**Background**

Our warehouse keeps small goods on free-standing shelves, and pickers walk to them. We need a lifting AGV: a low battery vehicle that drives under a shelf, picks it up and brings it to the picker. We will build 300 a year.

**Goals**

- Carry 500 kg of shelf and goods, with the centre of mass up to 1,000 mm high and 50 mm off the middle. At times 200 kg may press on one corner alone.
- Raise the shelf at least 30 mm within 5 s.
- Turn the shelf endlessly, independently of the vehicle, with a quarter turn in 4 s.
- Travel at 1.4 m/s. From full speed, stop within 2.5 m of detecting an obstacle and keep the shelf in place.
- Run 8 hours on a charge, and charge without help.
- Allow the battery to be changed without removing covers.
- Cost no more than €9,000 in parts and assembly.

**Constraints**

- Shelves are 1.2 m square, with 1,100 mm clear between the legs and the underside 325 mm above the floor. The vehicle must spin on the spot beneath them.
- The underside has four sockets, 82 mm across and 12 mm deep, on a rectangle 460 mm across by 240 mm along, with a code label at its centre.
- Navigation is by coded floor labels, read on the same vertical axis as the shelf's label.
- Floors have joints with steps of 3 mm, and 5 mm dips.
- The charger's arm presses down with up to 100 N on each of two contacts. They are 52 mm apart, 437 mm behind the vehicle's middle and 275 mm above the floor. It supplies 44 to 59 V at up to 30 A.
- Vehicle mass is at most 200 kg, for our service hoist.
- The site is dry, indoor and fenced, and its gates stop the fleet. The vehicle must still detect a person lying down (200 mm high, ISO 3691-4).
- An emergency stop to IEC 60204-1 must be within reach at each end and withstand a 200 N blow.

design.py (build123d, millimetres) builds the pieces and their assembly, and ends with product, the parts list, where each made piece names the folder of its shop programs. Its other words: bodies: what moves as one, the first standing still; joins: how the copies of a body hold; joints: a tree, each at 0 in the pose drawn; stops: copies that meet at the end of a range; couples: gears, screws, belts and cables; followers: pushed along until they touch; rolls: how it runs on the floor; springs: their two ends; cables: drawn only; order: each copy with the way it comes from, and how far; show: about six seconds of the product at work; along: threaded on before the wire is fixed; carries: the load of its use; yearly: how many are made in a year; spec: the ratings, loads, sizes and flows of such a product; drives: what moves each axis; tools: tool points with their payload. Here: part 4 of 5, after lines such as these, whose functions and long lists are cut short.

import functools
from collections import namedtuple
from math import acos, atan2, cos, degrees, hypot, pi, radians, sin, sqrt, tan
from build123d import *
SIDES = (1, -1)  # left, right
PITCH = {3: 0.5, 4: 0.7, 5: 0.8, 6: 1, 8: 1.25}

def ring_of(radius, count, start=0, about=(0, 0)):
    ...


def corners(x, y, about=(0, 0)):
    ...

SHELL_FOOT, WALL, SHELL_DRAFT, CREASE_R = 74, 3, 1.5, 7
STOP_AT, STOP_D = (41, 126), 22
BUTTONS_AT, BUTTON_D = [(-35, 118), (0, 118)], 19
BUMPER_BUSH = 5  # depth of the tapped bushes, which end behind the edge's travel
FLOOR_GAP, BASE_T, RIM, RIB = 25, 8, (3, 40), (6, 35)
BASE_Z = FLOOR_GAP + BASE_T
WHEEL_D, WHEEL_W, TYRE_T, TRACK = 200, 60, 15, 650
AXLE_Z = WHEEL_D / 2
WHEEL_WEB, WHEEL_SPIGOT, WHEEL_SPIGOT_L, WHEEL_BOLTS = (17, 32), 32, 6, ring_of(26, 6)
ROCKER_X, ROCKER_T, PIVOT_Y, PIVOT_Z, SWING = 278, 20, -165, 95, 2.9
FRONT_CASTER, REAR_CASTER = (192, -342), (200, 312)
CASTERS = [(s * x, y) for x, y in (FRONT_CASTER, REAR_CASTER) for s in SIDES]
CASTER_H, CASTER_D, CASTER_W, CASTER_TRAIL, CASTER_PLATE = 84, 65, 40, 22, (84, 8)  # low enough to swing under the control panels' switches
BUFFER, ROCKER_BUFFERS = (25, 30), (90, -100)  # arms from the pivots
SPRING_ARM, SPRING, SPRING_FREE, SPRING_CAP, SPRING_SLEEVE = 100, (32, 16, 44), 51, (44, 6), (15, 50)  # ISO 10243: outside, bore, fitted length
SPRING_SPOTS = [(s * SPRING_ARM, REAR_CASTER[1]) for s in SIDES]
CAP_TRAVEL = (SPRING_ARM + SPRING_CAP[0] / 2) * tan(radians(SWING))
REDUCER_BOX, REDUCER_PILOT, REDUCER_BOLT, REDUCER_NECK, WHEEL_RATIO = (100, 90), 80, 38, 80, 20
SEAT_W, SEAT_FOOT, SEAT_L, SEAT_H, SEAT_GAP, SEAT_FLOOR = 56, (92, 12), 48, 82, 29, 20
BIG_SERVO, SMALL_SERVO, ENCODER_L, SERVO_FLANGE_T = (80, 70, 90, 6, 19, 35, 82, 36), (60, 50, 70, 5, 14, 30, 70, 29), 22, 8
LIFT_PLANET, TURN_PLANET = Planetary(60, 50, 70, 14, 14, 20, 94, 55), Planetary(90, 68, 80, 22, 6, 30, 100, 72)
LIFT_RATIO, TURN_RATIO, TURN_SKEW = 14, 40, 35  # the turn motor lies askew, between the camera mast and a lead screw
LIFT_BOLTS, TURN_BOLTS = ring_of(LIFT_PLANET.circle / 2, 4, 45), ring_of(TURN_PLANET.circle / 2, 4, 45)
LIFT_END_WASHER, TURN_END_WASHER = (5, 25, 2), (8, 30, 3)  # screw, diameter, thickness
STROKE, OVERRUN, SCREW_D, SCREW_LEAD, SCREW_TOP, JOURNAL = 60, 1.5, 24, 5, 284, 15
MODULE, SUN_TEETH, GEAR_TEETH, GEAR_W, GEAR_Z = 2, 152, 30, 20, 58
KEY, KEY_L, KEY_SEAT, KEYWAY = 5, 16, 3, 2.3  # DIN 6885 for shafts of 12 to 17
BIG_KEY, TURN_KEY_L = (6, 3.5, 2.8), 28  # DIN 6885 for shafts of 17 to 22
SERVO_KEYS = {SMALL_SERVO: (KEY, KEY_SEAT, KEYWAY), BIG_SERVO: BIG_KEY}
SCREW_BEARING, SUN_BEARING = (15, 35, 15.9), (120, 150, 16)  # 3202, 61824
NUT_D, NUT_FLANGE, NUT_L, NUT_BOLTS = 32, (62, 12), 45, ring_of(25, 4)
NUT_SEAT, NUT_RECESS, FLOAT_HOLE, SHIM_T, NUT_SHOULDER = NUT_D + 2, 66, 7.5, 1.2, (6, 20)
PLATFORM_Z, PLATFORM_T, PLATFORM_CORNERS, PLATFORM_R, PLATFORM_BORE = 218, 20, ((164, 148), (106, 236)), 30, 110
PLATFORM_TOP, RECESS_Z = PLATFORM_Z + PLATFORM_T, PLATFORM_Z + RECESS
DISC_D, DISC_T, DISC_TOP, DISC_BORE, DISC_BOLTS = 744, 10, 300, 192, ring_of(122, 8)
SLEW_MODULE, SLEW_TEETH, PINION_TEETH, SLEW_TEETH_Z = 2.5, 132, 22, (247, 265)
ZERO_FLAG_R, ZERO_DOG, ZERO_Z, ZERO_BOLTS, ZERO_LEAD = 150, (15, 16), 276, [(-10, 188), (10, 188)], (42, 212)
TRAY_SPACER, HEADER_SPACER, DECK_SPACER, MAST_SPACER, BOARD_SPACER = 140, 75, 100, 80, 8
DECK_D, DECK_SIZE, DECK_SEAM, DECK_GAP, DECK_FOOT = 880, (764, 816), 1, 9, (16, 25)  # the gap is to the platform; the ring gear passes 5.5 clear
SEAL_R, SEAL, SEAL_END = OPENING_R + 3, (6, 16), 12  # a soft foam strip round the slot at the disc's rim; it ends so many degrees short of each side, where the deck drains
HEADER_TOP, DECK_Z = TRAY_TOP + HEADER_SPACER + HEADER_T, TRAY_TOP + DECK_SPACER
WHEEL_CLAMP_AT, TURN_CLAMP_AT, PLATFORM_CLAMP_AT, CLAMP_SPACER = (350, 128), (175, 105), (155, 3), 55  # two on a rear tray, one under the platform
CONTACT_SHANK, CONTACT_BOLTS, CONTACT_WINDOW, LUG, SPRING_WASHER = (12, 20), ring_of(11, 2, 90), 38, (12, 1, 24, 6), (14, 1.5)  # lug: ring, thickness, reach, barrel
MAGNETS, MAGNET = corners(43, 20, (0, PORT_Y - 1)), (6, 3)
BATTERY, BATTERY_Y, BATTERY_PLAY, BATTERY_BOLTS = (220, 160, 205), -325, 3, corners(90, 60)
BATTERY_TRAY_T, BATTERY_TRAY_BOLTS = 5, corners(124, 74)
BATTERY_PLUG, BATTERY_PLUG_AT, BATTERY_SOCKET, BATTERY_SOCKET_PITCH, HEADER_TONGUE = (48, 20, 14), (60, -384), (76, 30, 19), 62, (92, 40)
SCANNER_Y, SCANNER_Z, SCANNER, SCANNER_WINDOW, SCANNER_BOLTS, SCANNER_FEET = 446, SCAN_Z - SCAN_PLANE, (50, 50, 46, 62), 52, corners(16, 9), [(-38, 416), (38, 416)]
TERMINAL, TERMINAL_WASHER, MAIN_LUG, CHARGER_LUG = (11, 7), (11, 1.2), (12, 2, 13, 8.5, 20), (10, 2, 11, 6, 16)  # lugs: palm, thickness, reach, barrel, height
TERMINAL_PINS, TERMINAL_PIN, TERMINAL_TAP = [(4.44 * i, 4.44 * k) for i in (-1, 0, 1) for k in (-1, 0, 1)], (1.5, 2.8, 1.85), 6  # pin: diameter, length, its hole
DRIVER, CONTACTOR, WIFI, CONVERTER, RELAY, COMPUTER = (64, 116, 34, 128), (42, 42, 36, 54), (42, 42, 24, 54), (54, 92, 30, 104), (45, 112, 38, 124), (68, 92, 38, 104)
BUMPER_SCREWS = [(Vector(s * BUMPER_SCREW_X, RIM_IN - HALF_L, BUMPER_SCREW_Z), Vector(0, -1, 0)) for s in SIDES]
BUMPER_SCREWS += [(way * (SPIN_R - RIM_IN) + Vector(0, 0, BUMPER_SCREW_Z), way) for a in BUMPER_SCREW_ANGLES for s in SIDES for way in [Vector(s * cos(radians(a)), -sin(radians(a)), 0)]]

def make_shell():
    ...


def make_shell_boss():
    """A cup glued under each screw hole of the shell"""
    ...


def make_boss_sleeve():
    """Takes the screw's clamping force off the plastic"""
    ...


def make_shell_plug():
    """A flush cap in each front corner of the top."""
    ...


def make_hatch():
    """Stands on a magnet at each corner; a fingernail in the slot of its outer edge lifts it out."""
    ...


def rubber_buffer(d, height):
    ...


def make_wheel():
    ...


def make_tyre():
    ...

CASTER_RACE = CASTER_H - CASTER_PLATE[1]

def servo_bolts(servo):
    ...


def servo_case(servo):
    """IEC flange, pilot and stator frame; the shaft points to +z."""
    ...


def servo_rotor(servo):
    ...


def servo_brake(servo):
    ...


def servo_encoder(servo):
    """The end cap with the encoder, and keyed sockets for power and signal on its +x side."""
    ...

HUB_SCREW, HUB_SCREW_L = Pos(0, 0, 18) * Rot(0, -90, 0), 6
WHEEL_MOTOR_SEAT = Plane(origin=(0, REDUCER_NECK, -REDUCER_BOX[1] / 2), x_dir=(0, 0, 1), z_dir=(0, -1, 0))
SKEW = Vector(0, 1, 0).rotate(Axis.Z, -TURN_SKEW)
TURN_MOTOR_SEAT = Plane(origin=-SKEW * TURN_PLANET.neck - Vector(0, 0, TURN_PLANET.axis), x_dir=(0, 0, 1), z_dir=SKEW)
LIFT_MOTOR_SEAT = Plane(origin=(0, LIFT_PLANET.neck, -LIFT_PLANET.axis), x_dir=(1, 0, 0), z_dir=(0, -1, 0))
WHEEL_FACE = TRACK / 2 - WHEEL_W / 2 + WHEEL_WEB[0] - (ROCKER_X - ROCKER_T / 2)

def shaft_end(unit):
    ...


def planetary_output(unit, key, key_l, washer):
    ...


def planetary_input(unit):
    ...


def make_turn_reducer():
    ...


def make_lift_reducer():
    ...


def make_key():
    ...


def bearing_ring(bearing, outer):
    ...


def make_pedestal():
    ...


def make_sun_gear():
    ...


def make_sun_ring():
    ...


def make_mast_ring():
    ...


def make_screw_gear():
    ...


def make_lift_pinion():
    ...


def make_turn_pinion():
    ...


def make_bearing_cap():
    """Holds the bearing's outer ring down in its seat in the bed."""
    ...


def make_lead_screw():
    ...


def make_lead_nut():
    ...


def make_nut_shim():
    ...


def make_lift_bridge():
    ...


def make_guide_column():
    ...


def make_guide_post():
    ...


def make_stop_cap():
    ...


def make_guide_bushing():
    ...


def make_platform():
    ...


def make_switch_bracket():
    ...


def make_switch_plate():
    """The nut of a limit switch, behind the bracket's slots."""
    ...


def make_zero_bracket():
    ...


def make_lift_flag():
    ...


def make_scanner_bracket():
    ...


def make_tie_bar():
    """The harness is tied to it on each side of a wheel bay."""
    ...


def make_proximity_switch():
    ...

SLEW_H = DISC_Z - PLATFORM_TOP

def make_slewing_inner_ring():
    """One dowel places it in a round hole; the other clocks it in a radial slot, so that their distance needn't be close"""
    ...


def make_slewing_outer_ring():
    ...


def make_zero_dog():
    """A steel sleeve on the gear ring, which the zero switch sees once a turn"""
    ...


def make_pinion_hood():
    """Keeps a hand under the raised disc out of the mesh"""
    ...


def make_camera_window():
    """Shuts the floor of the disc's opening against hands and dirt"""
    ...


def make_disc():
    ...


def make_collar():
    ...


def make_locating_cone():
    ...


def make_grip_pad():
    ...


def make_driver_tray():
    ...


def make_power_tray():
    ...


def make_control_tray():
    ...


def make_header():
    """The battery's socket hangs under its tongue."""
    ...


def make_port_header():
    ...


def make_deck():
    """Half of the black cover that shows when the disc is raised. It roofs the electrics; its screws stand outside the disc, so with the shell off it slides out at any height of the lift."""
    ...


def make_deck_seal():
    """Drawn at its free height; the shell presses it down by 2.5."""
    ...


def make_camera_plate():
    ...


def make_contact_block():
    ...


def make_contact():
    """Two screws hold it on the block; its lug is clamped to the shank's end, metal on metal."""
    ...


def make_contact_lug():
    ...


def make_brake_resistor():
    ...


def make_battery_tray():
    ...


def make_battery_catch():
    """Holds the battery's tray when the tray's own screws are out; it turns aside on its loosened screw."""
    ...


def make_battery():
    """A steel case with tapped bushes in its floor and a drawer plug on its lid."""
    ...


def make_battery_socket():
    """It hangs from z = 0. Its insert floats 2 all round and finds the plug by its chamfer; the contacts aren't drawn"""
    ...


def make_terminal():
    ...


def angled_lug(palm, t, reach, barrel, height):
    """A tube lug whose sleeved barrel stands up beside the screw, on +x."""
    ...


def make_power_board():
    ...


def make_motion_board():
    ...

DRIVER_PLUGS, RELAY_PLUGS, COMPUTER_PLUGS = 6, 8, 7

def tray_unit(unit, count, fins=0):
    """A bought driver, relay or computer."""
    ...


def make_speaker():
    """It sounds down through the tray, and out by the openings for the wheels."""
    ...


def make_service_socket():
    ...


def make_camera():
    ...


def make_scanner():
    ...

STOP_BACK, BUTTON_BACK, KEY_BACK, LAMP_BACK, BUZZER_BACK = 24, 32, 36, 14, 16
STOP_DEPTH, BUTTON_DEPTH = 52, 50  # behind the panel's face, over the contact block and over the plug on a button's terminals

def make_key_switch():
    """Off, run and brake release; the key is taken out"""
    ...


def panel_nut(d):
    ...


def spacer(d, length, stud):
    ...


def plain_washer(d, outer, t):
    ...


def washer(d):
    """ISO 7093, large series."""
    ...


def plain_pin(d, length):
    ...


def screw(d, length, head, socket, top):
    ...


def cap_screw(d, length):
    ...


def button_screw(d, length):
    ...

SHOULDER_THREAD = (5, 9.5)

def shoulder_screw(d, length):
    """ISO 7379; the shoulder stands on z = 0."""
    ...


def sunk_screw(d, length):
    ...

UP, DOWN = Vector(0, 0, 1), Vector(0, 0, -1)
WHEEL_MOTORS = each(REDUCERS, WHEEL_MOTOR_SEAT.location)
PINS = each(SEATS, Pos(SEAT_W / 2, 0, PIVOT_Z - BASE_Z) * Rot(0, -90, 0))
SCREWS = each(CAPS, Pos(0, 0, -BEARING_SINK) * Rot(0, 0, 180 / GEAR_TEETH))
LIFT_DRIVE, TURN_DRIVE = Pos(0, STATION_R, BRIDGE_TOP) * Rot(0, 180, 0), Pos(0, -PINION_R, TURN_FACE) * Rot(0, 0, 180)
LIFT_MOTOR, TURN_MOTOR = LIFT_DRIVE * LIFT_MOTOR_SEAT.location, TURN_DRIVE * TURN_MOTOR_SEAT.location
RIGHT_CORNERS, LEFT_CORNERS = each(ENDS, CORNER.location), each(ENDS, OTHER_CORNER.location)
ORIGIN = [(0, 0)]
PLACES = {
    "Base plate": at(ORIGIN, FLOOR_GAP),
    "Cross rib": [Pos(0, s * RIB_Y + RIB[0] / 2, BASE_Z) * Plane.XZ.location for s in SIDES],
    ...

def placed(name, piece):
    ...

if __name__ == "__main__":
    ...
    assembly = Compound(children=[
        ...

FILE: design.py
        *placed("Clamp spacer", spacer(4, CLAMP_SPACER, 8)),  # Clamp spacer
        *placed("Wheel clamp screw", cap_screw(4, 16)),  # Wheel clamp screw
        *placed("Turn clamp screw", cap_screw(4, 20)),  # Turn clamp screw
        *placed("Wheel", make_wheel()),  # Wheel
        *placed("Tyre", make_tyre()),  # Tyre
        *placed("Wheel screw", cap_screw(8, 30)),  # Wheel screw
        *placed("Pedestal", make_pedestal()),  # Pedestal
        *placed("Pedestal screw", cap_screw(6, 16)),  # Pedestal screw
        *placed("Sun bearing inner", bearing_ring(SUN_BEARING, False)),  # Sun bearing inner
        *placed("Sun bearing outer", bearing_ring(SUN_BEARING, True)),  # Sun bearing outer
        *placed("Sun gear", make_sun_gear()),  # Sun gear
        *placed("Sun ring", make_sun_ring()),  # Sun ring
        *placed("Sun screw", cap_screw(4, 10)),  # Sun screw

        *placed("Mast ring", make_mast_ring()),  # Mast ring
        *placed("Mast spacer", spacer(5, MAST_SPACER, 12)),  # Mast spacer
        *placed("Camera plate", make_camera_plate()),  # Camera plate
        *placed("Mast screw", cap_screw(5, 12)),  # Mast screw
        *placed("Camera", make_camera()),  # Camera
        *placed("Camera screw", cap_screw(4, 8)),  # Camera screw
        *placed("Lead screw", make_lead_screw()),  # Lead screw
        *placed("Screw key", make_key()),  # Screw key
        *placed("Screw gear", make_screw_gear()),  # Screw gear
        *placed("Screw bearing inner", bearing_ring(SCREW_BEARING, False)),  # Screw bearing inner
        *placed("Screw bearing outer", bearing_ring(SCREW_BEARING, True)),  # Screw bearing outer
        *placed("Screw washer", washer(6)),  # Screw washer
        *placed("Screw end screw", button_screw(6, 16)),  # Screw end screw
        *placed("Bearing cap", make_bearing_cap()),  # Bearing cap
        *placed("Cap screw", cap_screw(5, 25)),  # Cap screw
        *placed("Lead nut", make_lead_nut()),  # Lead nut
        *placed("Nut shim", make_nut_shim()),  # Nut shim
        *placed("Nut screw", shoulder_screw(*NUT_SHOULDER)),  # Nut screw
        *placed("Bridge dowel", plain_pin(6, 16)),  # Bridge dowel
        *placed("Lift bridge", make_lift_bridge()),  # Lift bridge
        *placed("Bridge screw", cap_screw(6, 65)),  # Bridge screw
        *placed("Lift reducer", make_lift_reducer()),  # Lift reducer
        *placed("Lift reducer output", planetary_output(LIFT_PLANET, SERVO_KEYS[SMALL_SERVO], KEY_L, LIFT_END_WASHER)),  # Lift reducer output
        *placed("Lift reducer input", planetary_input(LIFT_PLANET)),  # Lift reducer input
        *placed("Lift motor", servo_case(SMALL_SERVO)),  # Lift motor
        *placed("Lift motor rotor", servo_rotor(SMALL_SERVO)),  # Lift motor rotor
        *placed("Lift brake", servo_brake(SMALL_SERVO)),  # Lift brake
        *placed("Lift encoder", servo_encoder(SMALL_SERVO)),  # Lift encoder
        *placed("Lift pinion", make_lift_pinion()),  # Lift pinion
        *placed("Turn reducer", make_turn_reducer()),  # Turn reducer
        *placed("Turn reducer output", planetary_output(TURN_PLANET, BIG_KEY, TURN_KEY_L, TURN_END_WASHER)),  # Turn reducer output
        *placed("Turn reducer input", planetary_input(TURN_PLANET)),  # Turn reducer input
        *placed("Turn motor", servo_case(SMALL_SERVO)),  # Turn motor
        *placed("Turn motor rotor", servo_rotor(SMALL_SERVO)),  # Turn motor rotor
        *placed("Turn brake", servo_brake(SMALL_SERVO)),  # Turn brake
        *placed("Turn encoder", servo_encoder(SMALL_SERVO)),  # Turn encoder
        *placed("Turn pinion", make_turn_pinion()),  # Turn pinion
        *placed("Reducer screw", button_screw(6, 16)),  # Reducer screw
        *placed("Motor screw", cap_screw(5, 16)),  # Motor screw
        *placed("Hub screw", screw(5, HUB_SCREW_L, [(2.5, 0)], 2.5, 0)),  # Hub screw
        *placed("Pinion washer", plain_washer(*LIFT_END_WASHER)),  # Pinion washer
        *placed("Pinion screw", cap_screw(5, 12)),  # Pinion screw
        *placed("Turn pinion washer", plain_washer(*TURN_END_WASHER)),  # Turn pinion washer
        *placed("Turn pinion screw", button_screw(8, 20)),  # Turn pinion screw
        *placed("Guide column", make_guide_column()),  # Guide column
        *placed("Column screw", cap_screw(5, 16)),  # Column screw
        *placed("Guide post", make_guide_post()),  # Guide post
        *placed("Post screw", cap_screw(8, 70)),  # Post screw
        *placed("Stop cap", make_stop_cap()),  # Stop cap
        *placed("Stop screw", sunk_screw(6, 20)),  # Stop screw
        *placed("Guide bushing", make_guide_bushing()),  # Guide bushing
        *placed("Bushing screw", cap_screw(5, 25)),  # Bushing screw
        *placed("Platform", make_platform()),  # Platform
        *placed("Lift flag", make_lift_flag()),  # Lift flag
        *placed("Flag screw", cap_screw(4, 10)),  # Flag screw
        *placed("Switch bracket", make_switch_bracket()),  # Switch bracket
        *placed("Switch plate", make_switch_plate()),  # Switch plate
        *placed("Zero bracket", make_zero_bracket()),  # Zero bracket
        *placed("Bracket screw", cap_screw(5, 10)),  # Bracket screw
        *placed("Proximity switch", make_proximity_switch()),  # Proximity switch
        *placed("Switch screw", button_screw(3, 16)),  # Switch screw
        *placed("Slewing dowel", plain_pin(6, 20)),  # Slewing dowel
        *placed("Slewing inner ring", make_slewing_inner_ring()),  # Slewing inner ring
        *placed("Slewing outer ring", make_slewing_outer_ring()),  # Slewing outer ring
        *placed("Slewing screw", cap_screw(8, 50)),  # Slewing screw
        *placed("Zero dog", make_zero_dog()),  # Zero dog
        *placed("Zero screw", cap_screw(6, 25)),  # Zero screw
        *placed("Pinion hood", make_pinion_hood()),  # Pinion hood
        *placed("Camera window", make_camera_window()),  # Camera window
        *placed("Cover washer", washer(4)),  # Cover washer
        *placed("Cover screw", button_screw(4, 12)),  # Cover screw
        *placed("Collar", make_collar()),  # Collar
        *placed("Disc", make_disc()),  # Disc
        *placed("Disc screw", sunk_screw(8, 25)),  # Disc screw
        *placed("Locating cone", make_locating_cone()),  # Locating cone
        *placed("Cone screw", sunk_screw(8, 20)),  # Cone screw
        *placed("Grip pad", make_grip_pad()),  # Grip pad
        *placed("Grip screw", sunk_screw(5, 12)),  # Grip screw
        *placed("Scanner bracket", make_scanner_bracket()),  # Scanner bracket
        *placed("Scanner", make_scanner()),  # Scanner
        *placed("Scanner screw", cap_screw(4, 8)),  # Scanner screw
        *placed("Scanner foot screw", cap_screw(5, 10)),  # Scanner foot screw
        *placed("Battery tray", make_battery_tray()),  # Battery tray
        *placed("Battery", make_battery()),  # Battery
        *placed("Battery screw", sunk_screw(5, 12)),  # Battery screw
        *placed("Catch sleeve", plain_washer(5, 12, BATTERY_TRAY_T)),  # Catch sleeve
        *placed("Battery catch", make_battery_catch()),  # Battery catch
        *placed("Catch screw", sunk_screw(5, 16)),  # Catch screw
        *placed("Battery socket", make_battery_socket()),  # Battery socket
        *placed("Battery socket screw", button_screw(4, 12)),  # Battery socket screw
        *placed("Brake resistor", make_brake_resistor()),  # Brake resistor
        *placed("Resistor screw", cap_screw(4, 10)),  # Resistor screw
        *placed("Tray spacer", spacer(6, TRAY_SPACER, BASE_T)),  # Tray spacer
        *placed("Power tray", make_power_tray()),  # Power tray
        *placed("Control tray", make_control_tray()),  # Control tray
        *placed("Driver tray", make_driver_tray()),  # Driver tray
        *placed("Wheel driver", tray_unit(DRIVER, DRIVER_PLUGS, 4)),  # Wheel driver
        *placed("Axis driver", tray_unit(DRIVER, DRIVER_PLUGS, 4)),  # Axis driver
        *placed("Contactor", tray_unit(CONTACTOR, 3)),  # Contactor
        *placed("Radio", tray_unit(WIFI, 2)),  # Radio
        *placed("Converter", tray_unit(CONVERTER, 2, 3)),  # Converter
        *placed("Safety relay", tray_unit(RELAY, RELAY_PLUGS)),  # Safety relay
        *placed("Computer", tray_unit(COMPUTER, COMPUTER_PLUGS, 4)),  # Computer
        *placed("Speaker", make_speaker()),  # Speaker
        *placed("Tie bar", make_tie_bar()),  # Tie bar
        *placed("Unit screw", cap_screw(4, 8)),  # Unit screw
        *placed("Board spacer", spacer(3, BOARD_SPACER, 6)),  # Board spacer
        *placed("Power board", make_power_board()),  # Power board
        *placed("Motion board", make_motion_board()),  # Motion board
        *placed("Board screw", button_screw(3, 6)),  # Board screw
        *placed("Terminal", make_terminal()),  # Terminal
        *placed("Main lug", angled_lug(*MAIN_LUG)),  # Main lug
        *placed("Charger lug", angled_lug(*CHARGER_LUG)),  # Charger lug
        *placed("Terminal washer", plain_washer(5, *TERMINAL_WASHER)),  # Terminal washer
        *placed("Terminal screw", button_screw(5, 8)),  # Terminal screw
        *placed("Header spacer", spacer(6, HEADER_SPACER, 12)),  # Header spacer
        *placed("Header", make_header()),  # Header
        *placed("Port header", make_port_header()),  # Port header
        *placed("Header stud", spacer(6, DECK_Z - HEADER_TOP, 15)),  # Header stud
        *placed("Service socket", make_service_socket()),  # Service socket
        *placed("Socket screw", cap_screw(4, 8)),  # Socket screw
        *placed("Key switch", make_key_switch()),  # Key switch
        *placed("Key switch nut", panel_nut(BUTTON_D)),  # Key switch nut
        *placed("Contact block", make_contact_block()),  # Contact block
        *placed("Block screw", cap_screw(4, 12)),  # Block screw
        *placed("Charging contact", make_contact()),  # Charging contact
        *placed("Contact fixing", cap_screw(3, 12)),  # Contact fixing
        *placed("Contact lug", make_contact_lug()),  # Contact lug
        *placed("Contact washer", plain_washer(6, *SPRING_WASHER)),  # Contact washer
        *placed("Contact screw", button_screw(6, 16)),  # Contact screw
        *placed("Deck spacer", spacer(6, DECK_SPACER, 12)),  # Deck spacer
        *placed("Foot spacer", spacer(6, HEADER_SPACER, 12)),  # Foot spacer
        *placed("Deck foot", rubber_buffer(*DECK_FOOT)),  # Deck foot
        *placed("Deck", make_deck()),  # Deck
        *placed("Deck seal", make_deck_seal()),  # Deck seal
        *placed("Deck screw", button_screw(6, 10)),  # Deck screw
        *placed("Shell", make_shell()),  # Shell
        *placed("Shell boss", make_shell_boss()),  # Shell boss
        *placed("Shell plug", make_shell_plug()),  # Shell plug
        *placed("Boss sleeve", make_boss_sleeve()),  # Boss sleeve
        *placed("Shell screw", cap_screw(6, 10)),  # Shell screw
        *placed("Hatch", make_hatch()),  # Hatch
        *placed("Hatch magnet", plain_pin(*MAGNET)),  # Hatch magnet
    ])


# ---------------------------------------------------------------- the product
def xyz(v):
    return [round(c, 3) for c in Vector(v)]


def thread(d, start, end, male=False, pitch=None):
    return {"male": male, "d": d, "pitch": pitch or PITCH[d], "from": xyz(start), "to": xyz(end)}


def tapped(d, points, z0, z1, frame=Location()):
    return [thread(d, (frame * Pos(x, y, z0)).position, (frame * Pos(x, y, z1)).position) for x, y in points]


def hub_thread(servo):
    return tapped(5, ORIGIN, servo[4] / 2 + 7, servo[4] / 2, HUB_SCREW)


def made(folder, material, finish):
    return {"folder": folder, "material": material, "finish": finish}


def bought(name, finish, grams, **more):
    return {"bought": name, "finish": finish, "grams": grams, **more}


def standard(name, finish=None):
    return {"bought": name, **({"finish": finish} if finish else {})}


def bought_spacer(d, length, stud, grams):
    ends = [thread(d, (0, 0, 0), (0, 0, -stud), True), thread(d, (0, 0, length), (0, 0, length - min(2.5 * d, length - 1)))]
    return bought(f"hexagon spacer M{d} x {length}, male and female", "aluminium", grams, threads=ends)


def bought_buffer(d, height, grams):
    return bought(f"rubber buffer {d} x {height}, M6 stud", "black rubber", grams, material="rubber NR", threads=[thread(6, (0, 0, 0), (0, 0, -BASE_T), True)])


def shaft_thread(unit, washer):
    return tapped(washer[0], ORIGIN, shaft_end(unit), shaft_end(unit) - 2.5 * washer[0])


STOP_SWITCH, PUSH_SWITCH, KEY_SWITCH = "emergency stop switch 22 mm, keyed, twist release, with 2 NC contact block", "momentary push button switch 19 mm, 24 V, with plug", "key switch 19 mm, three positions, two poles, 24 V"
CASTOR, DRIVE_WHEEL = f"low swivel castor {CASTER_D} x {CASTER_W}, {CASTER_H} high, polyurethane, 300 kg", "drive wheel 200 x 60, polyurethane 85 A on aluminium"
WHEEL_SERVO = "servo motor 48 V 750 W, 2.39 N m, 3000 rpm, with 24 V brake of 1.55 N m and 17-bit encoder"
LIFT_SERVO = "servo motor 48 V 400 W, 1.27 N m, 3000 rpm, with 24 V brake and 17-bit encoder"
TURN_SERVO = "servo motor 48 V 400 W, 1.27 N m, 3000 rpm, with 24 V brake and multi-turn absolute encoder"
WHEEL_REDUCER = f"right-angle wheel reducer {WHEEL_RATIO}:1, flange output on sealed taper roller bearings"
LIFT_REDUCER = f"right-angle planetary reducer size {LIFT_PLANET.body}, {LIFT_RATIO}:1"
TURN_REDUCER = f"right-angle planetary reducer size {TURN_PLANET.body}, {TURN_RATIO}:1, 90 N m, 3 kN across the shaft"
LEAD_SCREW = "lead screw Tr24x5 with flanged bronze nut, end machined"
SUN_BALLS, SCREW_BALLS = "ball bearing 61824-2RS", "double-row angular ball bearing 3202-2RS"
SLEWING = "four-point slewing bearing, sealed, outer gear module 2.5 x 132"

PIECES = {
    "Base plate": made("base_plate", "mild steel S235", "dark grey paint"),
    "Cross rib": made("cross_rib", "mild steel S235", "dark grey paint"),
    "Long rib": made("long_rib", "mild steel S235", "dark grey paint"),
    "Rim": made("rim", "mild steel S235", "dark grey paint"),
    "Stop post": made("stop_post", "mild steel S235", "dark grey paint"),
    "Side skirt": made("side_skirt", "rubber EPDM", "black rubber"),
    "Fascia": made("fascia", "ABS", "#1b1b1f plastic"),
    "Bumper": bought("safety bumper, pressure-sensitive edge 13 x 38, normally closed", "black rubber", 650, material="rubber EPDM", threads=[thread(5, spot + way * (RIM[0] + WALL), spot + way * (RIM[0] + WALL + BUMPER_BUSH)) for spot, way in BUMPER_SCREWS]),
    "Bumper screw": standard("ISO7380 M5x10"),
    "Right lens": made("right_lens", "PC", "#3cc8ff plastic"),
    "Left lens": made("left_lens", "PC", "#3cc8ff plastic"),
    "Light board": made("light_board", "FR4", "white plastic"),
    "Light screw": standard("TAPPING 2.9x9.5"),
    "Control panel": made("control_panel", "ABS", "#1b1b1f plastic"),
    "Number panel": made("number_panel", "ABS", "#1b1b1f plastic"),
    "Stop button": bought(STOP_SWITCH, "#d02a2a plastic", 45, threads=[thread(STOP_D, (0, 0, 0), (0, 0, -12), True, 1)]),
    "Stop nut": bought(STOP_SWITCH, "black plastic", 3, threads=[thread(STOP_D, (0, 0, 3), (0, 0, 0), False, 1)]),
    "Stop block": bought(STOP_SWITCH, "black plastic", 25),
    "Push button": bought(PUSH_SWITCH, "stainless steel", 20, threads=[thread(BUTTON_D, (0, 0, 0), (0, 0, -12), True, 1)]),
    "Button nut": bought(PUSH_SWITCH, "stainless steel", 4, threads=[thread(BUTTON_D, (0, 0, 3), (0, 0, 0), False, 1)]),
    "Signal lamp": bought("LED signal lamp 8 mm, 24 V 0.3 W", "white plastic", 4),
    "Buzzer": bought("panel buzzer 16 mm, 24 V 0.5 W", "white plastic", 8),
    "Buffer": bought_buffer(*BUFFER, 30),
    "Pivot seat": made("pivot_seat", "aluminium 6063-T6", "aluminium"),
    "Seat screw": standard("ISO4762 M8x20"),
    "Pivot pin": made("pivot_pin", "alloy steel 42CrMo4", "blackened steel"),
    "Pin washer": bought("washer ISO 7093 M8", "zinc steel", 6),
    "Pin screw": standard("ISO4762 M8x16"),
    "Pivot bush": made("pivot_bush", "phosphor bronze", "bronze"),
    "Rocker": made("rocker", "mild steel S235", "dark grey paint"),
    "Rocker pad": made("rocker_pad", "mild steel S235", "dark grey paint"),
    "Rocker rib": made("rocker_rib", "mild steel S235", "dark grey paint"),
    "Caster beam": made("caster_beam", "mild steel S235", "dark grey paint"),
    "Beam pad": made("beam_pad", "mild steel S235", "dark grey paint"),
    "Beam spring": bought(f"compression die spring ISO 10243, heavy, {SPRING[0]} x {SPRING_FREE} free, 272 N/mm", "#c0281e paint", 130, material="spring steel"),
    "Spring sleeve": bought(f"spacer sleeve {SPRING_SLEEVE[0]} x 8.4 x {SPRING_SLEEVE[1]}", "zinc steel", 48),
    "Spring cap": made("spring_cap", "mild steel S235", "zinc steel"),
    "Spring washer": bought("washer ISO 7093 M8", "zinc steel", 6),
    "Spring screw": standard("ISO4762 M8x65"),
    "Caster plate": bought(CASTOR, "zinc steel", 370),
    "Caster fork": bought(CASTOR, "zinc steel", 500),
    "Caster wheel": bought(CASTOR, "#c98a2b plastic", 340),
    "Caster screw": standard("ISO7380 M8x16"),
    "Wheel reducer": bought(WHEEL_REDUCER, "aluminium", 2300, threads=tapped(8, corners(REDUCER_BOLT, REDUCER_BOLT), 0, -20) + tapped(6, servo_bolts(BIG_SERVO), 0, 10, WHEEL_MOTOR_SEAT.location)),
    "Wheel reducer output": bought(WHEEL_REDUCER, "steel", 1900, threads=tapped(8, WHEEL_BOLTS, WHEEL_FACE, WHEEL_FACE - 20)),
    "Wheel reducer input": bought(WHEEL_REDUCER, "steel", 300, threads=hub_thread(BIG_SERVO)),
    "Wheel reducer screw": standard("ISO4762 M8x35"),
    "Wheel motor": bought(WHEEL_SERVO, "black paint", 1500),
    "Wheel motor rotor": bought(WHEEL_SERVO, "steel", 700),
    "Wheel brake": bought(WHEEL_SERVO, "black paint", 650),
    "Wheel encoder": bought(WHEEL_SERVO, "grey plastic", 150),
    "Wheel motor screw": standard("ISO4762 M6x16"),
    "Wheel guard": made("wheel_guard", "steel DC01", "zinc steel"),
    "Guard screw": standard("ISO7380 M5x12"),
    "Lead arm": made("lead_arm", "aluminium 5052-H32", "aluminium"),
    "Lead arm screw": standard("ISO7380 M5x12"),
    "Wheel lead clamp": bought("split cable clamp with strain relief, for leads of 8 and 5", "black plastic", 12),
    "Turn lead clamp": bought("split cable clamp with strain relief, for leads of 7 and 5", "black plastic", 12),
    "Clamp spacer": bought_spacer(4, CLAMP_SPACER, 8, 6),
    "Wheel clamp screw": standard("ISO4762 M4x16"),
    "Turn clamp screw": standard("ISO4762 M4x20"),
    "Wheel": bought(DRIVE_WHEEL, "aluminium", 1250),
    "Tyre": bought(DRIVE_WHEEL, "#c98a2b plastic", 620),
    "Wheel screw": standard("ISO4762 M8x30"),
    "Pedestal": made("pedestal", "aluminium 6061-T6", "aluminium"),
    "Pedestal screw": standard("ISO4762 M6x16"),
    "Sun bearing inner": bought(SUN_BALLS, "steel", 250),
    "Sun bearing outer": bought(SUN_BALLS, "steel", 300),
    "Sun gear": made("sun_gear", "steel C45", "blackened steel"),
    "Sun ring": made("sun_ring", "mild steel S235", "zinc steel"),
    "Sun screw": standard("ISO4762 M4x10"),
    "Mast ring": made("mast_ring", "mild steel S235", "zinc steel"),
    "Mast spacer": bought_spacer(5, MAST_SPACER, 12, 12),
    "Camera plate": made("camera_plate", "mild steel S235", "blackened steel"),
    "Mast screw": standard("ISO4762 M5x12"),
    "Camera": bought("code-reading camera with ring lamp, 24 V 4 W", "black plastic", 160),
    "Camera screw": standard("ISO4762 M4x8"),
    "Lead screw": bought(LEAD_SCREW, "steel", 700, threads=tapped(6, ORIGIN, 0.3, 18)),
    "Screw key": bought("parallel key DIN 6885 A 5 x 5 x 16", "steel", 3),
    "Screw gear": made("screw_gear", "alloy steel 42CrMo4", "blackened steel"),
    "Screw bearing inner": bought(SCREW_BALLS, "steel", 28),
    "Screw bearing outer": bought(SCREW_BALLS, "steel", 38),
    "Screw washer": bought("washer ISO 7093 M6", "zinc steel", 3),
    "Screw end screw": standard("ISO7380 M6x16"),
    "Bearing cap": made("bearing_cap", "aluminium 6061-T6", "aluminium"),
    "Cap screw": standard("ISO4762 M5x25"),
    "Lead nut": bought(LEAD_SCREW, "bronze", 400, threads=tapped(5, NUT_BOLTS, 0, -NUT_FLANGE[1])),
    "Nut shim": made("nut_shim", "steel DC01", "blackened steel"),
    "Nut screw": bought("shoulder screw ISO 7379 6 x 20, M5", "blackened steel", 8, threads=[thread(SHOULDER_THREAD[0], (0, 0, 0), (0, 0, -SHOULDER_THREAD[1]), True)]),
    "Bridge dowel": standard("ISO2338 6x16"),
    "Lift bridge": made("lift_bridge", "aluminium 6063-T6", "aluminium"),
    "Bridge screw": standard("ISO4762 M6x65"),
    "Lift reducer": bought(LIFT_REDUCER, "aluminium", 1200, threads=tapped(6, LIFT_BOLTS, 0, -12) + tapped(5, servo_bolts(SMALL_SERVO), 0, 10, LIFT_MOTOR_SEAT.location)),
    "Lift reducer output": bought(LIFT_REDUCER, "steel", 550, threads=shaft_thread(LIFT_PLANET, LIFT_END_WASHER)),
    "Lift reducer input": bought(LIFT_REDUCER, "steel", 140, threads=hub_thread(SMALL_SERVO)),
    "Lift motor": bought(LIFT_SERVO, "black paint", 750),
    "Lift motor rotor": bought(LIFT_SERVO, "steel", 350),
    "Lift brake": bought(LIFT_SERVO, "black paint", 400),
    "Lift encoder": bought(LIFT_SERVO, "grey plastic", 100),
    "Lift pinion": made("lift_pinion", "alloy steel 42CrMo4", "blackened steel"),
    "Turn reducer": bought(TURN_REDUCER, "aluminium", 2800, threads=tapped(6, TURN_BOLTS, 0, -12) + tapped(5, servo_bolts(SMALL_SERVO), 0, 10, TURN_MOTOR_SEAT.location)),
    "Turn reducer output": bought(TURN_REDUCER, "steel", 1500, threads=shaft_thread(TURN_PLANET, TURN_END_WASHER)),
    "Turn reducer input": bought(TURN_REDUCER, "steel", 200, threads=hub_thread(SMALL_SERVO)),
    "Turn motor": bought(TURN_SERVO, "black paint", 750),
    "Turn motor rotor": bought(TURN_SERVO, "steel", 350),
    "Turn brake": bought(TURN_SERVO, "black paint", 400),
    "Turn encoder": bought(TURN_SERVO, "grey plastic", 100),
    "Turn pinion": made("turn_pinion", "alloy steel 42CrMo4", "blackened steel"),
    "Reducer screw": standard("ISO7380 M6x16"),
    "Motor screw": standard("ISO4762 M5x16"),
    "Hub screw": standard("ISO4026 M5x6"),
    "Pinion washer": bought("end washer 5.4 x 25 x 2", "zinc steel", 7),
    "Pinion screw": standard("ISO4762 M5x12"),
    "Turn pinion washer": bought("end washer 8.4 x 30 x 3", "zinc steel", 15),
    "Turn pinion screw": standard("ISO7380 M8x20"),
    "Guide column": made("guide_column", "aluminium 6061-T6", "aluminium"),
    "Column screw": standard("ISO4762 M5x16"),
    "Guide post": made("guide_post", "hardened shaft steel", "steel"),
    "Post screw": standard("ISO4762 M8x70"),
    "Stop cap": made("stop_cap", "free-cutting steel 11SMnPb30", "zinc steel"),
    "Stop screw": standard("ISO10642 M6x20"),
    "Guide bushing": bought("flanged linear plain bearing 20 x 32 x 80, LMF20L size, steel housing with two graphite-plugged bronze liners", "steel", 360),
    "Bushing screw": standard("ISO4762 M5x25"),
    "Platform": made("platform", "aluminium 6061-T6", "black anodised aluminium"),
    "Lift flag": made("lift_flag", "steel DC01", "zinc steel"),
    "Flag screw": standard("ISO4762 M4x10"),
    "Switch bracket": made("switch_bracket", "steel DC01", "zinc steel"),
    "Switch plate": made("switch_plate", "steel DC01", "zinc steel"),
    "Zero bracket": made("zero_bracket", "steel DC01", "zinc steel"),
    "Bracket screw": standard("ISO4762 M5x10"),
    "Proximity switch": bought("inductive proximity switch 28 x 16 x 10, 24 V, range 5", "#e0a010 plastic", 18),
    "Switch screw": standard("ISO7380 M3x16"),
    "Slewing dowel": standard("ISO2338 6x20"),
    "Slewing inner ring": bought(SLEWING, "blackened steel", 4700),
    "Slewing outer ring": bought(SLEWING, "blackened steel", 11900, threads=tapped(8, DISC_BOLTS, SLEW_H, SLEW_H - 20) + tapped(6, [(0, ZERO_FLAG_R)], SLEW_TEETH_Z[1] - PLATFORM_TOP, SLEW_TEETH_Z[1] - PLATFORM_TOP - 14)),
    "Slewing screw": standard("ISO4762 M8x50", "blackened steel"),
    "Zero dog": bought("spacer sleeve 15 x 6.4 x 16", "zinc steel", 18),
    "Zero screw": standard("ISO4762 M6x25"),
    "Pinion hood": made("pinion_hood", "PA12", "black plastic"),
    "Camera window": made("camera_window", "PC", "clear"),
    "Cover washer": bought("washer ISO 7093 M4", "blackened steel", 0.8),
    "Cover screw": standard("ISO7380 M4x12", "blackened steel"),
    "Collar": made("collar", "aluminium 6061-T6", "#1d1d1f paint"),
    "Disc": made("disc", "aluminium 6061-T6", "#2b2b2b paint"),
    "Disc screw": standard("ISO10642 M8x25", "blackened steel"),
    "Locating cone": made("locating_cone", "acetal (POM)", "#2b2b2b plastic"),
    "Cone screw": standard("ISO10642 M8x20", "blackened steel"),
    "Grip pad": made("grip_pad", "rubber NBR", "#333333 rubber"),
    "Grip screw": standard("ISO10642 M5x12", "blackened steel"),
    "Scanner bracket": made("scanner_bracket", "steel DC01", "zinc steel"),
    "Scanner": bought("laser obstacle scanner, 24 V 4 W, switched field sets with warning and stop outputs, Ethernet", "black plastic", 220, threads=tapped(4, SCANNER_BOLTS, 0, 8)),
    "Scanner screw": standard("ISO4762 M4x8"),
    "Scanner foot screw": standard("ISO4762 M5x10"),
    "Battery tray": made("battery_tray", "aluminium 5052-H32", "aluminium"),
    "Battery": bought("lithium iron phosphate battery 51.2 V 30 Ah, 100 A, 200 A peak, with BMS protection, fuse, thermistor, drawer plug, key loop and self-latching button input", "#2456a8 paint", 14000,
                      threads=tapped(5, BATTERY_BOLTS, 0, 12)),
    "Battery screw": standard("ISO10642 M5x12"),
    "Catch sleeve": bought("spacer sleeve 12 x 5.4 x 5", "zinc steel", 3.5),
    "Battery catch": made("battery_catch", "mild steel S235", "zinc steel"),
    "Catch screw": standard("ISO10642 M5x16"),
    "Battery socket": bought("floating drawer connector socket, 2 poles of 125 A and 6 signal pins", "black plastic", 90, threads=tapped(4, ring_of(BATTERY_SOCKET_PITCH / 2, 2), 0, -10)),
    "Battery socket screw": standard("ISO7380 M4x12"),
    "Brake resistor": bought("brake resistor 2 ohm 200 W, in an aluminium case, with normally closed thermal switch 120 C", "aluminium", 280),
    "Resistor screw": standard("ISO4762 M4x10"),
    "Tray spacer": bought_spacer(6, TRAY_SPACER, BASE_T, 32),
    "Power tray": made("power_tray", "aluminium 5052-H32", "aluminium"),
    "Control tray": made("control_tray", "aluminium 5052-H32", "aluminium"),
    "Driver tray": made("driver_tray", "aluminium 5052-H32", "aluminium"),
    "Wheel driver": bought("servo driver 24 to 70 V, 20 A rated, 60 A peak, CAN, 24 V logic supply, safe torque off, quick-stop input, encoder, brake and chopper outputs", "black paint", 380),
    "Axis driver": bought("servo driver 24 to 70 V, 12 A rated, 36 A peak, CAN, 24 V logic supply, safe torque off, brake output", "black paint", 350),
    "Contactor": bought("DC contactor 100 A, 200 A peak, M5 studs, mirror contact, coil 24 V with suppressor", "white plastic", 190),
    "Radio": bought("Wi-Fi client with antenna, 24 V 3 W", "grey plastic", 80),
    "Converter": bought("DC converter 36-75 V to 24 V 8 A", "aluminium", 280),
    "Safety relay": bought("programmable safety relay 24 V, two channels, delayed outputs, speed and ramp monitor, CAN", "#e8c414 plastic", 240),
    "Computer": bought("vision computer with gyroscope, 24 V 20 W", "dark grey paint", 420),
    "Speaker": bought("speaker 50 mm, 8 ohm 3 W", "black plastic", 70),
    "Tie bar": made("tie_bar", "aluminium 5052-H32", "aluminium"),
    "Unit screw": standard("ISO4762 M4x8"),
    "Board spacer": bought_spacer(3, BOARD_SPACER, 6, 0.6),
    "Power board": made("power_board", "FR4", "green plastic"),
    "Motion board": made("motion_board", "FR4", "green plastic"),
    "Board screw": standard("ISO7380 M3x6"),
    "Terminal": bought("solder terminal M5 for circuit boards, tinned brass, 85 A", "nickel", 5, threads=tapped(5, ORIGIN, TERMINAL[1], TERMINAL[1] - TERMINAL_TAP)),
    "Main lug": bought("ring lug M5 for 16 mm2, angled 90 degrees, tinned copper, sleeved", "nickel", 9),
    "Charger lug": bought("ring lug M5 for 6 mm2, angled 90 degrees, tinned copper, sleeved", "nickel", 5),
    "Terminal washer": bought("conical spring washer DIN 6796 M5, drawn flat", "stainless steel", 0.7),
    "Terminal screw": standard("ISO7380 M5x8", "stainless steel"),
    "Header spacer": bought_spacer(6, HEADER_SPACER, 12, 17),
    "Header": made("header", "mild steel S235", "black paint"),
    "Port header": made("port_header", "mild steel S235", "black paint"),
    "Header stud": bought_spacer(6, DECK_Z - HEADER_TOP, 15, 5),
    "Service socket": bought("service socket, RJ45 and USB A", "black plastic", 20),
    "Socket screw": standard("ISO4762 M4x8"),
    "Key switch": bought(KEY_SWITCH, "stainless steel", 35, threads=[thread(BUTTON_D, (0, 0, 0), (0, 0, -12), True, 1)]),
    "Key switch nut": bought(KEY_SWITCH, "stainless steel", 4, threads=[thread(BUTTON_D, (0, 0, 3), (0, 0, 0), False, 1)]),
    "Contact block": made("contact_block", "phenolic laminate", "black plastic"),
    "Block screw": standard("ISO4762 M4x12"),
    "Charging contact": made("charging_contact", "copper", "nickel"),
    "Contact fixing": standard("ISO4762 M3x12", "stainless steel"),
    "Contact lug": bought("ring lug M6 for 6 mm2, tinned copper", "nickel", 4),
    "Contact washer": bought("conical spring washer DIN 6796 M6, drawn flat", "stainless steel", 1.4),
    "Contact screw": standard("ISO7380 M6x16", "stainless steel"),
    "Deck spacer": bought_spacer(6, DECK_SPACER, 12, 23),
    "Foot spacer": bought_spacer(6, HEADER_SPACER, 12, 17),
    "Deck foot": bought_buffer(*DECK_FOOT, 12),
    "Deck": made("deck", "aluminium 5052-H32", "black paint"),
    "Deck seal": bought(f"soft polyurethane foam strip {SEAL[0]} x {SEAL[1]}, self-adhesive", "black rubber", 15, material="foam"),
    "Deck screw": standard("ISO7380 M6x10"),
    "Shell": made("shell", "ABS", "#e8502c plastic"),
    "Shell boss": made("shell_boss", "ABS", "#e8502c plastic"),
    "Shell plug": made("shell_plug", "ABS", "#e8502c plastic"),
    "Boss sleeve": bought("flanged spacer sleeve 8 x 6.2 x 3", "zinc steel", 1),
    "Shell screw": standard("ISO4762 M6x10"),
    "Hatch": made("hatch", "ABS", "#e8502c plastic"),
    "Hatch magnet": standard("MAGNET 6x3"),
}


def every(*names, share=(0, 1)):
    """The copies of these pieces, or the k-th of n equal shares of them."""
    k, n = share
    return [f"{name}-{i + 1}" for name in names for count in [len(PLACES[name])] for i in range(k * count // n, (k + 1) * count // n)]


def axis_of(place):
    return (place * Pos(0, 0, 1)).position - place.position


def hinge(name, on, place, **more):
    return {"name": name, "type": "hinge", "on": on, "moves": name, "at": xyz(place.position), "axis": xyz(axis_of(place)), **more}


def put(names, way=UP, travel=60):
    return {"put": [names] if isinstance(names, str) else names, "from": xyz(way), "travel": travel}


def group(name, steps, way=UP, travel=320):
    return [{"group": name, "steps": [{"put": steps[0]}, *steps[1:]]}, put("@" + name, way, travel)]


HANDS, ACROSS = ("left", "right"), Rot(0, 90, 0)
PINION_ENDS = (("Pinion washer", "Pinion screw"), ("Turn pinion washer", "Turn pinion screw"))
CARRIERS = ("left rocker", "right rocker", "beam", "beam")  # of the four casters
BODIES = {"frame": ["Base plate-1"]}
JOINTS, COUPLES, STOPS, FOLLOWERS, SPRINGS = [], [], [], [], []
for k, hand in enumerate(HANDS):
    half = (k, 2)
    BODIES[f"{hand} rocker"] = every("Rocker", "Rocker pad", "Wheel reducer", "Wheel reducer screw", "Wheel motor", "Wheel brake", "Wheel encoder", "Wheel motor screw", "Wheel guard", "Guard screw", share=half) + every("Pivot bush", share=(k, 3))
    BODIES[f"{hand} rocker"] += every("Rocker rib", "Lead arm", "Lead arm screw", share=half) + every("Wheel lead clamp", "Wheel clamp screw", share=(k, 4))
    BODIES[f"{hand} wheel"] = every("Wheel reducer output", "Wheel", "Tyre", "Wheel screw", share=half)
    BODIES[f"{hand} rotor"] = every("Wheel motor rotor", "Wheel reducer input", share=half) + [f"Hub screw-{k + 1}"]
    JOINTS += [hinge(f"{hand} rocker", "frame", Pos(SIDES[k] * ROCKER_X, PIVOT_Y, PIVOT_Z) * ACROSS, range=[-SWING, SWING], holds_by="load"),
               hinge(f"{hand} wheel", f"{hand} rocker", Pos(SIDES[k] * TRACK / 2, 0, AXLE_Z) * ACROSS),
               hinge(f"{hand} rotor", f"{hand} rocker", WHEEL_MOTORS[k])]
    COUPLES.append({"follows": f"{hand} rotor", "drive": f"{hand} wheel", "ratio": SIDES[k] * WHEEL_RATIO, "between": every("Wheel reducer input", "Wheel reducer output", share=half), "unit": True})
    STOPS += [{"joint": f"{hand} rocker", "at": -s * SWING, "between": [f"Rocker-{k + 1}", f"Buffer-{2 * k + i + 1}"]} for i, s in enumerate(SIDES)]
BODIES["beam"] = every("Caster beam", "Beam pad") + every("Pivot bush", share=(2, 3))
JOINTS.append(hinge("beam", "frame", Pos(0, REAR_CASTER[1], PIVOT_Z) * Rot(-90, 0, 0), range=[-SWING, SWING], holds_by="load"))
for k, (x, y) in enumerate(SPRING_SPOTS):
    body, cap, seat = f"{HANDS[k]} spring cap", f"Spring cap-{k + 1}", [x, y, BASE_Z + SPRING[2]]
    BODIES[body] = [cap]
    JOINTS.append({"name": body, "type": "slide", "on": "frame", "moves": body, "at": seat, "axis": [0, 0, 1], "range": [-round(CAP_TRAVEL, 1), 0]})
    FOLLOWERS.append({"joint": body, "between": [cap, "Caster beam-1"], "toward": 1})
    SPRINGS.append({"copy": f"Beam spring-{k + 1}", "from": ["frame", [x, y, BASE_Z]], "to": [body, seat]})
    STOPS += [{"joint": "beam", "at": SIDES[k] * SWING, "between": ["Caster beam-1", f"Spring screw-{k + 1}"]}, {"joint": body, "at": 0, "between": [cap, f"Spring washer-{k + 1}"]}]
for k, carrier in enumerate(CARRIERS):
    BODIES[carrier] += every("Caster plate", "Caster screw", share=(k, 4))
    BODIES[f"swivel {k + 1}"], BODIES[f"caster {k + 1}"] = [f"Caster fork-{k + 1}"], [f"Caster wheel-{k + 1}"]
    JOINTS += [hinge(f"swivel {k + 1}", carrier, Pos(*CASTERS[k], CASTER_RACE)), hinge(f"caster {k + 1}", f"swivel {k + 1}", PLACES["Caster wheel"][k])]
BODIES["lift"] = every("Platform", "Lead nut", "Nut shim", "Nut screw", "Guide bushing", "Bushing screw", "Lift flag", "Flag screw", "Turn reducer", "Turn motor", "Turn brake", "Turn encoder", "Zero bracket", "Slewing dowel", "Slewing inner ring", "Slewing screw")
BODIES["lift"] += every("Pinion hood", "Camera window", "Cover washer", "Cover screw", "Clamp spacer") + every("Turn lead clamp", "Turn clamp screw", share=(0, 2))
BODIES["lift"] += every("Reducer screw", "Motor screw", "Bracket screw", share=(1, 2)) + every("Proximity switch", "Switch screw", share=(2, 3))
BODIES["disc"] = every("Slewing outer ring", "Zero dog", "Zero screw", "Collar", "Disc", "Disc screw", "Locating cone", "Cone screw", "Grip pad", "Grip screw")
BODIES["sun"] = every("Sun gear", "Sun bearing outer", "Sun ring", "Sun screw")
JOINTS += [{"name": "lift", "type": "slide", "on": "frame", "moves": "lift", "at": [0, 0, PLATFORM_Z], "axis": [0, 0, 1], "range": [-OVERRUN, STROKE + OVERRUN]},
           hinge("disc", "lift", Pos(0, 0, PLATFORM_TOP + SLEW_H / 2)), hinge("sun", "frame", Pos(0, 0, GEAR_Z + SUN_BEARING[2] / 2))]
STOPS += [{"joint": "lift", "at": -OVERRUN, "between": ["Guide bushing-1", "Guide column-1"]}, {"joint": "lift", "at": STROKE + OVERRUN, "between": ["Guide bushing-1", "Stop cap-1"]}]
for k in range(4):
    BODIES[f"screw {k + 1}"] = every("Lead screw", "Screw key", "Screw gear", "Screw bearing inner", "Screw washer", "Screw end screw", share=(k, 4))
    JOINTS.append(hinge(f"screw {k + 1}", "frame", SCREWS[k]))

# All four screws carry the platform in their nuts; only the first is coupled to it here, the others through the sun gear
COUPLES += [{"follows": "screw 1", "drive": "lift", "ratio": -360 / SCREW_LEAD, "between": ["Lead screw-1", "Lead nut-1"], "unit": True},
            {"follows": "sun", "drive": "screw 1", "ratio": -GEAR_TEETH / SUN_TEETH, "between": ["Sun gear-1", "Screw gear-1"]},
            *({"follows": f"screw {k}", "drive": "sun", "ratio": -SUN_TEETH / GEAR_TEETH, "between": [f"Screw gear-{k}", "Sun gear-1"]} for k in (2, 3, 4)),
            {"follows": "lift pinion", "drive": "sun", "ratio": -SUN_TEETH / GEAR_TEETH, "between": ["Lift pinion-1", "Sun gear-1"]},
            {"follows": "turn pinion", "drive": "disc", "ratio": -SLEW_TEETH / PINION_TEETH, "between": ["Turn pinion-1", "Slewing outer ring-1"]}]
for k, (axis, on, drive, motor, ratio) in enumerate((("Lift", "frame", LIFT_DRIVE, LIFT_MOTOR, LIFT_RATIO), ("Turn", "lift", TURN_DRIVE, TURN_MOTOR, TURN_RATIO))):
    pinion, rotor = f"{axis.lower()} pinion", f"{axis.lower()} rotor"
    BODIES[pinion] = every(f"{axis} pinion", f"{axis} reducer output", *PINION_ENDS[k])
    BODIES[rotor] = every(f"{axis} motor rotor", f"{axis} reducer input") + [f"Hub screw-{k + 3}"]
    JOINTS += [hinge(pinion, on, Pos(drive.position)), hinge(rotor, on, motor)]
    COUPLES.append({"follows": rotor, "drive": pinion, "ratio": ratio, "between": every(f"{axis} reducer input", f"{axis} reducer output"), "unit": True})


def joined(how, first, second):
    """Each copy of the first pieces with the copy of the second that carries it."""
    a, b = every(first), every(second)
    return [[name, b[i * len(b) // len(a)], how] for i, name in enumerate(a)]


JOINS = [pair for piece in ("Cross rib", "Long rib", "Rim", "Stop post") for pair in joined("weld", piece, "Base plate")]  # MIG fillets, stitched along the rims
JOINS += [["Rim-1", "Rim-2", "weld"]]  # butt welds close the rims to a ring beside the wheel slots; they are dressed flush for the skirts
JOINS += [[a, b, "weld"] for a in every("Long rib") for b in every("Cross rib")] + joined("weld", "Rocker pad", "Rocker") + joined("weld", "Beam pad", "Caster beam")
JOINS += joined("weld", "Rocker rib", "Rocker") + joined("weld", "Rocker rib", "Rocker pad") + joined("solder", "Terminal", "Power board")
JOINS += [[bush, ("Rocker-1", "Rocker-2", "Caster beam-1")[i // 2], "press"] for i, bush in enumerate(every("Pivot bush"))]
JOINS += joined("press", "Guide post", "Guide column") + joined("press", "Slewing dowel", "Platform") + joined("press", "Bridge dowel", "Base plate")
JOINS += [pair for piece in ("Right lens", "Left lens", "Control panel", "Number panel", "Buzzer") for pair in joined("glue", piece, "Fascia")]
JOINS += joined("glue", "Signal lamp", "Control panel") + joined("glue", "Shell boss", "Shell") + joined("glue", "Shell plug", "Shell") + joined("glue", "Grip pad", "Disc")
JOINS += [[skirt, rim, "glue"] for skirt in every("Side skirt") for rim in every("Rim")]
JOINS += joined("glue", "Deck seal", "Deck") + joined("glue", "Hatch magnet", "Hatch") + [[magnet, "Header-1", "magnet"] for magnet in every("Hatch magnet")]


def fascia_steps(k):
    half, out = (k, 2), Vector(0, -SIDES[k], 0)
    right, left = axis_of(RIGHT_CORNERS[k]), axis_of(LEFT_CORNERS[k])
    steps = [every("Fascia", share=half), put(every("Right lens", "Control panel", share=half), -right), put(every("Left lens", "Number panel", share=half), -left)]
    for i, way in enumerate((right, left)):
        steps += [put(every("Light board", share=(2 * k + i, 4)), -way), put(every("Light screw", share=(2 * k + i, 4)), -way)]
    steps += [put(every("Signal lamp", share=half), right), put(every("Buzzer", share=half), axis_of(PLACES["Buzzer"][k]), 20)]
    screws = [{"put": [name], "path": [xyz(way * -80), [0, 0, 300]]} for name, (_, way) in zip(every("Bumper screw", share=half), BUMPER_SCREWS) for way in [way.rotate(Axis.Z, 180 * k)]]
    return [*group(f"fascia {k + 1}", steps, out), put(every("Bumper", share=half), out, 300), *screws]


def button_steps(k):
    """After the suspension, whose casters pass down behind the panels. The nuts and the contact block come from above."""
    half, right = (k, 2), axis_of(RIGHT_CORNERS[k])
    behind_panel = lambda piece, back: {"put": every(piece, share=half), "path": [xyz(right * -back), [0, 0, 250]]}
    return [put(every("Stop button", "Push button", share=half), right), behind_panel("Stop nut", STOP_BACK), behind_panel("Button nut", BUTTON_DEPTH), behind_panel("Stop block", 8)]


def caster_steps(k):
    quarter = (k, 4)
    return [put(every("Caster plate", "Caster fork", "Caster wheel", share=quarter), DOWN), put(every("Caster screw", share=quarter), DOWN, 100)]


def pivot_steps(k):
    way, third = axis_of(PINS[k]), (k, 3)
    return [put(every("Pivot pin", share=third), -way, SEAT_W + 4), put(every("Pin washer", share=third), way, 20), put(every("Pin screw", share=third), way, 25)]


def bush_steps(k):
    return [put(f"Pivot bush-{2 * k + i + 1}", -axis_of(PLACES["Pivot bush"][2 * k + i]), 20) for i in range(2)]


def hub_step(k):
    return put(f"Hub screw-{k + 1}", axis_of(PLACES["Hub screw"][k]), 100)


def rocker_steps(k):
    half, out, back = (k, 2), Vector(SIDES[k], 0, 0), -axis_of(WHEEL_MOTORS[k])
    return group(f"{HANDS[k]} rocker", [
        every("Rocker", share=half), put(every("Rocker pad", share=half), -out), put(every("Rocker rib", share=half)), *bush_steps(k),
        put(every("Wheel reducer", "Wheel reducer output", "Wheel reducer input", share=half), -out), put(every("Wheel reducer screw", share=half), out),
        put(every("Wheel motor", "Wheel motor rotor", "Wheel brake", "Wheel encoder", share=half), back), put(every("Wheel motor screw", share=half), back, 150), hub_step(k),
        put(every("Wheel guard", "Lead arm", share=half), out), put(every("Guard screw", "Lead arm screw", share=half), out),
        put(every("Wheel lead clamp", share=(k, 4)), out), put(every("Wheel clamp screw", share=(k, 4)), out),
        put(every("Wheel", "Tyre", share=half), out, 80), put(every("Wheel screw", share=half), out), *caster_steps(k)]) + pivot_steps(k)


def station_steps(k):
    quarter = (k, 4)
    return group(f"station {k + 1}", [
        every("Lead screw", share=quarter), put(every("Screw key", share=quarter), (SCREWS[k] * Pos(1, 0, 0)).position - SCREWS[k].position, 10),
        *(put(every(*pieces, share=quarter), DOWN) for pieces in (["Screw gear"], ["Bearing cap"], ["Screw bearing inner", "Screw bearing outer"], ["Screw washer"], ["Screw end screw"]))])


def guide_steps(k):
    half = (k, 2)
    return group(f"guide {k + 1}", [every("Guide column", share=half), put(every("Guide post", share=half)), put(every("Post screw", share=half), DOWN, 100)])


def drive_steps(k, axis, out, back):
    half = (k, 2)
    return [put(every(f"{axis} reducer", f"{axis} reducer output", f"{axis} reducer input"), -out), put(every("Reducer screw", share=half), out),
            put(every(f"{axis} motor", f"{axis} motor rotor", f"{axis} brake", f"{axis} encoder"), back), put(every("Motor screw", share=half), back, 130), hub_step(k + 2),
            *(put(every(piece), out) for piece in (f"{axis} pinion", *PINION_ENDS[k]))]


def from_above(*pieces, travel=300):
    return [put(every(piece), UP, travel) for piece in pieces]


# Every screw in metal goes in with medium thread locker; lead screws, gears and pivot bushes are greased. The harness goes in before the headers, and the battery last, from below.
# The nuts are run down to one height within a quarter turn, gauged from the bed, and each gets the shim that levels it.
ORDER = [{"put": every("Base plate")}, *from_above("Cross rib", "Long rib"), *(put(rim, UP, 300) for rim in every("Rim")), *from_above("Stop post"),
         *(put(f"Side skirt-{k + 1}", (s, 0, 0)) for k, s in enumerate(SIDES)), *fascia_steps(0), *fascia_steps(1),
         *from_above("Buffer", "Pivot seat", "Seat screw", "Spring sleeve", "Beam spring", "Spring cap", "Spring washer", "Spring screw"), *rocker_steps(0), *rocker_steps(1),
         *group("beam", [every("Caster beam"), put(every("Beam pad"), DOWN), *bush_steps(2), *caster_steps(2), *caster_steps(3)]), *pivot_steps(2), *button_steps(0), *button_steps(1),
         *(step for k in range(4) for step in station_steps(k)), *from_above("Cap screw", "Pedestal", "Pedestal screw"),
         *group("sun", [every("Sun gear"), put(every("Sun bearing inner", "Sun bearing outer"), DOWN), put(every("Sun ring"), DOWN), put(every("Sun screw"), DOWN)]),
         *from_above("Mast ring", "Mast spacer"),
         *group("cameras", [every("Camera plate"), *(put(every(piece, share=(k, 2)), way) for k, way in enumerate((UP, DOWN)) for piece in ("Camera", "Camera screw"))]),
         *from_above("Mast screw", "Bridge dowel"), *group("lift drive", [every("Lift bridge"), *drive_steps(0, "Lift", DOWN, Vector(0, 1, 0))]),
         *from_above("Bridge screw"), *guide_steps(0), *guide_steps(1), *from_above("Column screw"),
         *group("lift switches", [every("Switch bracket"), put(every("Switch plate"), (-1, 0, 0)), put(every("Proximity switch")[:2], (1, 0, 0)), put(every("Switch screw")[:4], (1, 0, 0))]),
         put(every("Bracket screw")[:2], UP, 300),
         *from_above("Lead nut", "Nut shim"),
         *group("platform", [every("Platform"), put(every("Slewing dowel")), *drive_steps(1, "Turn", UP, SKEW), put(every("Guide bushing", "Lift flag", "Clamp spacer"), DOWN), put(every("Bushing screw", "Flag screw"), DOWN, 100),
                             put("Turn lead clamp-1", DOWN), put(every("Turn clamp screw")[:2], DOWN)]),
         *from_above("Nut screw", "Stop cap", "Stop screw"), put(every("Slewing inner ring", "Slewing outer ring")),
         *from_above("Slewing screw", "Zero dog", "Zero screw", "Pinion hood", "Camera window", "Cover washer", "Cover screw"),
         *group("zero switch", [every("Zero bracket"), put("Proximity switch-3", (0, -1, 0)), put(every("Switch screw")[4:], (0, -1, 0))]), put(every("Bracket screw")[2:])]
for k, s in enumerate(SIDES):
    ORDER += [group(f"scanner {k + 1}", [every("Scanner bracket", share=(k, 2)), put(every("Scanner", share=(k, 2))), put(every("Scanner screw", share=(k, 2)), DOWN)])[0],
              {"put": [f"@scanner {k + 1}"], "path": [[0, 0, 1], [0, s * 42, 0], [0, 0, 300]]}]
